Hand-over note, trailer axle customer

The customer builds heavy trailer axles and wants a second source for the inner wheel bearing. It is a tapered roller bearing, supplied without its outer ring. The hub already carries that ring, the standard cup HM218210. We supply everything that goes between the cup and the spindle.

**Volume and price:** 200,000 a year, at no more than €16 each ex works.

**Spindle:** The journal needs a bore of 89.974 mm, +0.025/0, pushed on by hand. The shoulder is 112 mm across, with a 7 mm fillet at its foot. Some hubs have a spacer tube, 98 mm outside, between the two wheel bearings, so the inner ring must measure 40.0 ± 0.2 mm from face to face.

**Cup:** It is 32.5 mm wide. Its raceway lies at 12.5° to the axis and measures 133.02 mm across at 20 mm from the shoulder. With the bearing seated, the cup's back face must stand 40.0 ± 0.1 mm from the shoulder.

**Room:** Outside 125 mm diameter, keep 3 mm clear of the shoulder plane for the hub seal. Past the cup's back face the hub is open for 5 mm, 130 mm across.

**Loads:** One wheel end carries 55 kN. Assume that this bearing takes all of it, with 15 kN of cornering thrust pushing the hub towards the shoulder. Potholes give blows of 100 kN, and we want a static safety of 3 against them by ISO 76.

**Life:** 1,000,000 km by ISO 281, at an average equivalent load of 35 kN and 320 wheel turns per kilometre. Top speed is 700 rpm.

**Environment:** −40 to 120 °C, in oil or grease kept in by the hub's seal.

**Handling:** Fitters lift the bearing out, wash it and refit it at the roadside. It must stay in one piece off the axle, whichever way up it is held.

# The design

**What the cup and spindle leave me**

The cup fixes the outside of the rollers. A raceway at 12.5°, 133.02 mm across at 20 mm from the shoulder, comes to a point on the axis 300 mm further out, so the apex is 320 mm from the shoulder. Rollers and inner raceway must run to that same point, or the rollers will slide along part of their length.

The life target sets the dynamic rating. A million kilometres is 320 million turns, so I need 35 × 320^0.3 = 198 kN. The pothole blow sets the static rating: 3 × 100 = 300 kN.

**How thick a roller, and how many**

Between cup and bore I can trade roller diameter against ring thickness. I compare three tapers, with similar gaps between the rollers:

- 1.5° a side gives rollers of about 15.9 mm mean diameter. Only 21 fit, for about 325 kN static, and the ring thins to about 2.5 mm at its small end.
- 1.1° a side gives 11.6 mm rollers. It takes 28 of them to reach about 332 kN.
- 1.3° a side gives 13.75 mm rollers. With 24 I get 44 × (1 − 0.114) × 24 × 26.2 × 13.75 × cos 12.5° = 329 kN, and the ring keeps 4.5 mm at its thinnest.

The thick rollers gain nothing and cost nearly half the ring's thickness. The thin ones add four rollers to each bearing, or 800,000 a year, for the same rating, and the price aim rules them out. I take 1.3°. The roller axes then lie at 11.2° and the inner raceway at 9.9°.

The dynamic rating by ISO 281 is 213 kN. With 22 of these rollers it would fall to 213 × (22/24)^0.75 = 200 kN, which leaves almost no margin. A 25th roller would cut the cage bars to about 2.3 mm at their narrowest, less than the sheet is thick. With 24 they keep 2.9 mm.

The rollers are 29 mm long. Two millimetres more would carry their small ends past the cup's back face.

**Keeping the rollers square**

The two raceways enclose 2.6°, so they squeeze each roller towards its large end. The most loaded roller carries about 5 × 55/24 = 11.5 kN, and 20.8 kN in a pothole. The push along its axis is 2 sin 1.3° of that: 520 N in normal running, 950 N in the blow. A rib on the inner ring, about 7 mm thick, takes it.

That contact slides. At 700 rpm the cage goes round at about 390 rpm, and the roller end rubs at about 1 m/s. A flat end would bear on its edge and scrape off the oil. I grind the end to a dome of 255 mm radius, 0.8 of the distance to the apex, and lean the thrust face 1° from square to the roller. They touch 255 × sin 1° = 4.45 mm from the roller's axis, near the middle of the thrust face, with a wedge for oil around the contact.

The flank falls away by 0.04 mm over the last 5 mm at each end, so that the load does not pile up at the raceway's edges.

**Steel for the rolling faces**

In the pothole blow the contact pressure on the inner raceway is about 0.418 × √(20,800 × 206,000 / (26.2 × 6.1)) = 2,200 MPa. That needs a surface of about 60 HRC. A through-hardened steel would give it, but I want a tough core in a ring only 4.5 mm thick that takes blows. Ring and rollers are 16MnCr5, case hardened to 58 to 62 HRC. It is also soft enough beforehand to forge and head.

**Holding it together off the axle**

I consider three cages. Pins through the rollers need a hole in each of 4.8 million rollers a year. A machined brass cage needs 24 milled pockets. Both work against the price. A moulded plastic cage could snap over the rollers, but 120 °C in old oil is close to what the usual polyamides stand for years. I choose a pressed cage of 2.5 mm DC01 sheet.

Its wall lies outside the roller centres, and at mid-length each pocket is 1.6 mm narrower than its roller, so no roller falls outward. The bars' inner edges are coined to 25° a side, 0.15 mm clear of the roller. This lets a roller move outward by 0.15/sin 25° = 0.35 mm. A 2 mm sheet with the same outside would start beyond the line where a roller touches the slope as it pushes the cage round.

A low rib at the ring's small end, 101.5 mm across, stops the rollers from sliding off. Allowing for the roller's rounded corner, a roller must rise about 1.0 mm to climb it. A seated roller clears it by 0.3 mm.

The ring therefore cannot enter a finished cage. The cage is drawn with its small end spread by 0.8 mm on the radius, which together with the wider pockets lets the rollers' small ends move out about 1.2 mm. Once the ring is in, a die closes the cage.

The wall's outside lies at 12.25°, about 1.3 mm inside the cup's raceway. The small end turns in as a flange with a 111.5 mm hole, 5 mm clear of the ring all round, where oil can enter.

**Making 200,000 a year**

At this volume I form everything near its shape and grind only what fits or rolls.

- The ring is forged, turned, case hardened, ground and honed. The wheels need room to run out, so there is a relief groove at each end of the raceway. The large one continues under the thrust face.
- The rollers are cold headed from wire, tumbled, case hardened, ground on flank and large end, honed, and sorted by diameter. The small end stays as headed. Heading asks for rounded corners and no undercuts.
- The cage is blanked, drawn, pierced, coined and tumbled. Pockets are punched after drawing, so that they do not stretch.

Nothing is bought in except steel and preserving oil.

**Assembly**

Take 24 rollers from one diameter group. Lay the open cage small end down and fill its pockets from inside. Lower the ring in until its small rib has passed the rollers, then close the cage. Check the play, the free turning and the stand in a master cup, then oil and pack.

**Check against the brief**

- Bore and shoulder: the bore is met, at 89.974 mm, +0.025/0. Its 7.5 mm back radius clears the 7 mm fillet as drawn, but not at the 6.5 mm that the general tolerance allows. The radius needs a lower limit of its own, above 7 mm, before release. The flat back face meets the shoulder from 105 to 112 mm diameter, about 1,200 mm². Even 30 kN, twice the cornering thrust, gives 25 MPa there.
- Ring width: met at 40 mm, held to 0.05 mm where ± 0.2 mm is allowed. The front face is flat out to 99.9 mm, enough for the spacer.
- Cup stand: to be tested. The tolerances aim at ± 0.05 mm, but they sit on conical and domed faces, so only a master cup will prove them.
- Room: met. The cage starts 5.5 mm from the shoulder plane and ends 2 mm past the cup's back face, at under 122 mm diameter.
- Full load with thrust: met. 15/55 = 0.27 is below 1.5 tan 12.5° = 0.33, so the thrust does not raise the equivalent load above 55 kN. The static safety there is 329/55 = 6.0.
- Pothole blows: met by calculation, at 329/100 = 3.3.
- Life: met by calculation. (213/35)^(10/3) = 411 million turns, or 1.28 million km.
- Speed: to be tested for heat at the thrust rib.
- Temperature: met by choice of material. Everything is steel, and the temper must stay above 120 °C, as the usual 150 to 200 °C for 16MnCr5 does.
- Staying in one piece: to be tested. With the cage pushed to one side, the play of both sides adds up for the rollers there. That makes 0.7 mm at nominal sizes, against the 1.0 mm they need to climb the rib, but up to 1.2 mm if every slope is at its loosest limit. Those rollers can then ride up on the rib, but the set does not come off: the rollers a quarter turn away gain nothing from the push and rise at most (0.15 + 0.1)/sin 25° = 0.6 mm. Whether a knock can spring the cage far enough to free them must still be tried, with slopes at that limit. To keep every roller off the rib, the slopes' tolerance must also come down from 0.1 to 0.05 mm, which caps the rise at 0.95 mm.
- Price: not costed. Steel, forging, grinding, cage tooling and assembly must be added up against the €16 before release. The 24 rollers, the pressed cage and the unground small ends serve it.

Besides that play, two weak spots remain. Both ratings assume full hardness, which must be measured on finished parts. The coined slopes are only about 1 mm wide, and the roller meets them close to their inner edge. The cage carries little load, but wear there adds to the play, so this stays open until a running test has measured it. If the slopes wear through, the cage needs thicker sheet, which widens them inward.

design.py (build123d, millimetres) builds the pieces and their assembly, and ends with product, the parts list, where each made piece names the folder of its shop programs. Its other words: bodies: what moves as one, the first standing still; joints: a tree, each at 0 in the pose drawn; couples: gears, screws, belts and cables; order: each copy with the way it comes from, and how far; show: about six seconds of the product at work; set: formed after fitting; planet: wheels on a carrier; part_of: the larger machine; yearly: how many are made in a year; spec: the ratings, loads, sizes and flows of such a product; aside: pushed off its place meanwhile; tolerances: datums, sizes and fits that matter, by piece.

FILE: design.py
"""Tapered roller bearing, cone assembly: a ribbed cone, 24 rollers and a pressed cage, small end up."""
from math import atan, cos, degrees, hypot, pi, radians, sin, tan

from build123d import *


# Raceway, rollers, cage wall and pockets all run to one apex on the axis.
APEX_Z = 320
CUP_ANGLE = 12.5  # the rollers' envelope, for the raceway of the standard cup HM218210, which is sold apart
ROLLER_TAPER = 1.3  # a side
ROLLER_TILT = CUP_ANGLE - ROLLER_TAPER
RACE_ANGLE = ROLLER_TILT - ROLLER_TAPER

# Roller
ROLLERS = 24
ROLLER_SEAT = 317.4  # apex to the large end
ROLLER_LENGTH = 29
SMALL_CORNER = 1
LARGE_CORNER = 0.8
CROWN_LENGTH, CROWN_DROP = 5, 0.04  # the flank falls away at each end, to keep the load off the raceway's edges
DOME_R = 255  # ground large end
DIMPLE_D, DIMPLE_FLOOR_D, DIMPLE_DEPTH = 6, 4.5, 0.5  # formed recess in the large end

# Cone
BORE = 89.974
WIDTH = 40
BACK_RADIUS = 7.5  # clears the spindle's 7 mm fillet
BORE_CHAMFER = 0.6
SMALL_RIB_D = 101.5
SMALL_RIB_CHAMFER = 0.8
RIB_GAP = 0.3  # small rib to a seated roller
LARGE_RIB_D = 119  # backs onto a spindle shoulder of 112
RIB_LEAN = 1  # thrust face to the roller's end: the dome touches at mid height
RIB_CHAMFER = 0.5
RELIEF_WIDTH = 1.5  # grinding relief at each end of the raceway, and at the foot of the thrust face
RELIEF_R, RELIEF_DEPTH = 0.8, 0.45  # of the small relief
UNDERCUT_R, UNDERCUT_FLANK = 0.6, 25  # the large relief runs on under the thrust face, and rises to it at this angle

# Cage
SHEET = 2.5
CAGE_TURN = 3
CAGE_ANGLE = 12.25  # outside of the wall
CAGE_TOP, CAGE_BOTTOM = 42, 5.5
CAGE_HOLE = 111.5
CAGE_BEND = 3.5  # outside radius
END_PLAY = 0.3  # pocket to roller, at each end
POCKET_TAPER = 1.15  # a side
POCKET_CORNER = 0.8
BAR_SLOPE = 25  # coined inner edge of each bar
BAR_PLAY = 0.15  # slope to roller, a side
COINING_D = 131.2  # over the ribs of the coining punch, which leave shallow flutes inside the large ring

PITCH = 360 / ROLLERS
POCKET_ANGLES = [(k + 0.5) * PITCH for k in range(ROLLERS)]
ANGLES = [CAGE_TURN + a for a in POCKET_ANGLES]


def on_ray(angle, along):
    """(r, z) so far from the apex along a line at this angle to the axis."""
    return along * sin(radians(angle)), APEX_Z - along * cos(radians(angle))


def ray_radius(angle, z):
    return (APEX_Z - z) * tan(radians(angle))


def corner(sketch, point):
    return sketch.vertices().sort_by_distance((*point, 0))[0]


def on_rib(foot, angle, r):
    """The point at radius r of a rib's face, which rises outward from its foot at this angle."""
    return r, foot[1] + (r - foot[0]) * tan(radians(angle))


# The thrust face is a tangent to the rollers' domes; the small rib's face is parallel to their small ends.
THRUST_ANGLE = ROLLER_TILT - RIB_LEAN
RACE_END = ((ROLLER_SEAT - DOME_R) * cos(radians(RIB_LEAN)) + DOME_R) / cos(radians(THRUST_ANGLE - RACE_ANGLE))
RACE_START = (ROLLER_SEAT - ROLLER_LENGTH - RIB_GAP) / cos(radians(ROLLER_TAPER))
LARGE_FOOT, SMALL_FOOT = on_ray(RACE_ANGLE, RACE_END), on_ray(RACE_ANGLE, RACE_START)
RACEWAY = [on_ray(RACE_ANGLE, RACE_END - RELIEF_WIDTH), on_ray(RACE_ANGLE, RACE_START + RELIEF_WIDTH)]
LARGE_TIP, THRUST_START = (on_rib(LARGE_FOOT, THRUST_ANGLE, r) for r in (LARGE_RIB_D / 2, LARGE_FOOT[0] + RELIEF_WIDTH))
LARGE_ROOT = on_rib(THRUST_START, UNDERCUT_FLANK, RACEWAY[0][0])
SMALL_TIP, SMALL_ROOT = (on_rib(SMALL_FOOT, ROLLER_TILT, r) for r in (SMALL_RIB_D / 2, SMALL_FOOT[0] - RELIEF_DEPTH))

RIM_R, KNEE_R = ray_radius(CAGE_ANGLE, CAGE_BOTTOM), ray_radius(CAGE_ANGLE, CAGE_TOP)
POCKET_ENDS = (-END_PLAY, ROLLER_LENGTH + END_PLAY)  # along the roller
SEAT_R, SEAT_Z = on_ray(ROLLER_TILT, ROLLER_SEAT)


def make_cone():
    with BuildPart() as cone:
        with BuildSketch(Plane.XZ) as section:
            Polygon((BORE / 2, 0), (LARGE_RIB_D / 2, 0), LARGE_TIP, THRUST_START, LARGE_ROOT, *RACEWAY, SMALL_ROOT, SMALL_TIP,
                    (SMALL_RIB_D / 2, WIDTH), (BORE / 2, WIDTH), align=None)
            fillet(corner(section, (BORE / 2, 0)), BACK_RADIUS)
            fillet(corner(section, SMALL_ROOT), RELIEF_R)
            fillet(corner(section, LARGE_ROOT), UNDERCUT_R)
            chamfer(corner(section, (BORE / 2, WIDTH)), BORE_CHAMFER)
            chamfer(corner(section, (SMALL_RIB_D / 2, WIDTH)), SMALL_RIB_CHAMFER)
            chamfer([corner(section, (LARGE_RIB_D / 2, 0)), corner(section, LARGE_TIP)], RIB_CHAMFER)
        revolve(axis=Axis.Z)
    return cone.part


def roller_radius(z):
    crown = max(0, CROWN_LENGTH - z, CROWN_LENGTH - (ROLLER_LENGTH - z)) / CROWN_LENGTH
    return (ROLLER_SEAT - z) * tan(radians(ROLLER_TAPER)) - CROWN_DROP * crown**2


def make_roller():
    """Large end down, the crown of its dome at the origin."""
    large, low, high, small = ((roller_radius(z), z) for z in (0, CROWN_LENGTH, ROLLER_LENGTH - CROWN_LENGTH, ROLLER_LENGTH))
    with BuildPart() as roller:
        with BuildSketch(Plane.XZ) as section:
            with BuildLine():
                flank = Line(low, high)
                TangentArc(high, small, tangent=flank % 1)
                Polyline(small, (0, ROLLER_LENGTH), (0, 0), large)
                TangentArc(low, large, tangent=-(flank % 0))
            make_face()
            with Locations((0, DOME_R)):
                Circle(DOME_R, mode=Mode.INTERSECT)
            fillet(corner(section, large), LARGE_CORNER)
            fillet(corner(section, small), SMALL_CORNER)
            Polygon((0, 0), (DIMPLE_D / 2, 0), (DIMPLE_FLOOR_D / 2, DIMPLE_DEPTH), (0, DIMPLE_DEPTH), align=None, mode=Mode.SUBTRACT)
        revolve(axis=Axis.Z)
    return roller.part


# Until the cage is closed, its small end is spread: the bars lean out about the rim and keep their width, so the pockets are wider.
def wall_slope(spread):
    return (RIM_R - KNEE_R - spread) / (CAGE_TOP - CAGE_BOTTOM)


def seat(spread=0):
    """A roller's own axes, in its pocket."""
    rim, lean = Pos(RIM_R, 0, CAGE_BOTTOM), CAGE_ANGLE - degrees(atan(wall_slope(spread)))
    return rim * Rot(0, lean, 0) * rim.inverse() * Pos(SEAT_R, 0, SEAT_Z) * Rot(0, -ROLLER_TILT, 0)


def half_width(taper, z, spread):
    return (ROLLER_SEAT - z) * tan(radians(taper)) + spread * (SEAT_Z + z - CAGE_BOTTOM) / (CAGE_TOP - CAGE_BOTTOM) * pi / ROLLERS


def make_shell(spread):
    """The drawn cup with its bottom punched out."""
    knee, hole, under = KNEE_R + spread, CAGE_HOLE / 2 + spread, CAGE_TOP - SHEET
    wall = SHEET * hypot(1, wall_slope(spread))
    inner_knee = (knee + SHEET * wall_slope(spread) - wall, under)
    with BuildPart() as shell:
        with BuildSketch(Plane.XZ) as section:
            Polygon((RIM_R - wall, CAGE_BOTTOM), (RIM_R, CAGE_BOTTOM), (knee, CAGE_TOP), (hole, CAGE_TOP), (hole, under), inner_knee, align=None)
            fillet(corner(section, (knee, CAGE_TOP)), CAGE_BEND)
            fillet(corner(section, inner_knee), CAGE_BEND - SHEET)
        revolve(axis=Axis.Z)
    return shell.part


def make_pocket_punch(spread):
    """It strikes square to the roller, so the pocket's ends lie parallel to the roller's."""
    side = [(half_width(POCKET_TAPER, z, spread), z) for z in POCKET_ENDS]
    with BuildPart() as punch:
        with BuildSketch(Plane.YZ) as pocket:
            Polygon(*side, *[(-y, z) for y, z in reversed(side)], align=None)
            fillet(pocket.vertices(), POCKET_CORNER)
        extrude(amount=3 * SHEET)
    return seat(spread) * punch.part


def make_slope_punch(spread):
    """One rib of the coining punch: a wedge along the roller, whose two flanks clear it by the play."""
    low, high = (half_width(ROLLER_TAPER, z, spread) + BAR_PLAY for z in (-SEAT_Z, POCKET_ENDS[1]))
    length = SEAT_Z + POCKET_ENDS[1]
    with BuildPart() as punch:
        with BuildSketch(Plane(seat(spread)).offset(-SEAT_Z)):
            Trapezoid(2 * low / cos(radians(BAR_SLOPE)), 2 * SHEET, 90 - BAR_SLOPE, rotation=-90, align=(Align.CENTER, Align.MIN))
        extrude(amount=length, taper=degrees(atan((low - high) / length)))
        Cylinder(COINING_D / 2, 2 * CAGE_TOP, rotation=(0, 0, 180), mode=Mode.INTERSECT)
    return punch.part


def make_cage(spread=0):
    shell, punches = make_shell(spread), [make_pocket_punch(spread), make_slope_punch(spread)]
    with BuildPart() as cage:
        add(shell)
        for punch in punches:
            with PolarLocations(0, ROLLERS, start_angle=PITCH / 2):
                add(punch, mode=Mode.SUBTRACT)
    return cage.part


PLACES = [Rot(0, 0, a) * seat() for a in ANGLES]

if __name__ == "__main__":
    cone, roller, cage = make_cone(), make_roller(), make_cage()
    assembly = Compound(children=[
        Location() * cone,  # Cone-1
        *[place * roller for place in PLACES],  # Roller
        Rot(0, 0, CAGE_TURN) * cage,  # Cage-1
    ])

SPINS = sin(radians(RACE_ANGLE)) / sin(radians(ROLLER_TAPER))  # of a roller, for one turn of the cage
RIB_LIFT = 1  # takes a roller clear of the small rib
INWARD, TRAVEL = 16, 45  # a roller's way into its pocket, and the way in along the axis
RADIAL_LOAD = 55000  # N, all of one wheel end; by ISO 76 and 281 the rollers rate 329 kN static and 213 kN dynamic
NUMBERS = range(1, ROLLERS + 1)
OUTWARD = [place.x_axis.direction for place in PLACES]

# Where the working faces are gauged
FIRST_POCKET, MIDDLE = Rot(0, 0, PITCH / 2) * seat(), ROLLER_LENGTH / 2
RACE_POINT, WALL_POINT = ([ray_radius(angle, WIDTH / 2), 0, WIDTH / 2] for angle in (RACE_ANGLE, CAGE_ANGLE))
THRUST_POINT, SMALL_RIB_POINT = ([(a[0] + b[0]) / 2, 0, (a[1] + b[1]) / 2] for a, b in ((THRUST_START, LARGE_TIP), (SMALL_FOOT, SMALL_TIP)))
FLANK_POINT = [roller_radius(MIDDLE), 0, MIDDLE]
DOME_POINT = [DOME_R * sin(radians(RIB_LEAN)), 0, DOME_R * (1 - cos(radians(RIB_LEAN)))]
SLOPE_POINT = list((FIRST_POCKET * Rot(0, 0, -BAR_SLOPE) * Pos(0.4, roller_radius(MIDDLE) + BAR_PLAY, MIDDLE)).position)
END_POINTS = [list((FIRST_POCKET * Pos(2 * SHEET, 0, z)).position) for z in POCKET_ENDS]

product = {
    "name": "Tapered roller bearing, cone assembly",
    "yearly": 200000,
    "part_of": "trailer wheel hub",
    "pieces": {
        "Cone": {"folder": "cone", "material": "case-hardening steel 16MnCr5", "finish": "steel"},
        "Roller": {"folder": "roller", "material": "case-hardening steel 16MnCr5", "finish": "steel"},
        "Cage": {"folder": "cage", "material": "steel DC01", "finish": "steel", "set": True},
    },
    "bodies": {"cone": ["Cone-1"], "cage": ["Cage-1"], **{f"roller {n}": [f"Roller-{n}"] for n in NUMBERS}},
    "joints": [
        {"name": "orbit", "type": "hinge", "on": "cone", "moves": "cage", "at": [0, 0, WIDTH / 2], "axis": [0, 0, 1]},
        *[{"name": f"spin {n}", "type": "hinge", "on": "cage", "moves": f"roller {n}",
           "at": list((place * Pos(0, 0, ROLLER_LENGTH / 2)).position), "axis": list(place.z_axis.direction)} for n, place in zip(NUMBERS, PLACES)],
    ],
    "couples": [
        {"follows": "orbit", "drive": "spin 1", "ratio": 1 / SPINS, "between": ["Cone-1", "Roller-1"], "friction": True, "planet": True},
        *[{"follows": f"spin {n}", "drive": "spin 1", "ratio": 1, "between": [f"Roller-{n}", "Cone-1"], "friction": True, "planet": True} for n in NUMBERS[1:]],
    ],
    # The cage is filled while it is open, and closed last, once the cone is in.
    "order": [
        {"put": ["Cage-1"]},
        *[{"put": [f"Roller-{n}"], "path": [list(-way * INWARD), [0, 0, -TRAVEL]]} for n, way in zip(NUMBERS, OUTWARD)],
        {"put": ["Cone-1"], "from": [0, 0, -1], "travel": TRAVEL, "aside": {f"Roller-{n}": list(way * RIB_LIFT) for n, way in zip(NUMBERS, OUTWARD)}},
    ],
    "show": [{"move": {"spin 1": 360 * SPINS}, "seconds": 6, "steady": True}],
    "spec": {
        "size": [137, 137, CAGE_TOP], "grams": 1790, "use": "vehicle", "celsius": [-40, 120], "rpm": 700,  # of the hub
        "loads": [{"on": "Cone-1", "newtons": round(5 * RADIAL_LOAD / ROLLERS), "at": RACE_POINT,
                   "way": [-cos(radians(RACE_ANGLE)), 0, -sin(radians(RACE_ANGLE))]}],
    },
    # Cylinders and planes stand under features, conical and domed faces under tapers: their size is the diameter at that point, their angle
    # is plus or minus, in degrees. Raceway, thrust face and rollers together keep the stand in a master cup within 0.05 either way.
    "tolerances": {
        "Cone": {"general": "ISO 2768-mK", "datums": [[LARGE_FOOT[0], 0, 0], [BORE / 2, 0, WIDTH / 2]],
                 "features": [{"at": [BORE / 2, 0, WIDTH / 2], "size": [0, 0.025], "ra": 0.4},
                              {"at": [(BORE + SMALL_RIB_D) / 4, 0, WIDTH], "place": 0.05},
                              {"at": [SMALL_RIB_D / 2, 0, (SMALL_TIP[1] + WIDTH) / 2], "size": [-0.05, 0.05]}],
                 "tapers": [{"at": RACE_POINT, "size": [-0.01, 0.01], "angle": 0.005, "roundness": 0.003, "run_out": 0.008, "ra": 0.1},
                            {"at": THRUST_POINT, "place": 0.015, "angle": 0.1, "run_out": 0.005, "ra": 0.1},
                            {"at": SMALL_RIB_POINT, "place": 0.04}]},
        # The honed rollers are gauged and sorted, and each cage is filled from one group.
        "Roller": {"general": "ISO 2768-mK", "datums": [[0, 0, ROLLER_LENGTH]],
                   "tapers": [{"at": FLANK_POINT, "size": [-0.005, 0.005], "sorted_within": 0.0025, "angle": 0.003, "roundness": 0.0012, "ra": 0.1},
                              {"at": DOME_POINT, "place": 0.04, "radius": [-10, 10], "run_out": 0.004, "ra": 0.1}]},
        "Cage": {"general": "ISO 2768-mK", "datums": [[(CAGE_HOLE + 1) / 2, 0, CAGE_TOP], [CAGE_HOLE / 2, 0, CAGE_TOP - SHEET / 2]],
                 "features": [{"at": point, "place": 0.1} for point in (SLOPE_POINT, *END_POINTS)],
                 "tapers": [{"at": WALL_POINT, "size": [-0.1, 0.1], "roundness": 0.1}]},
    },
}
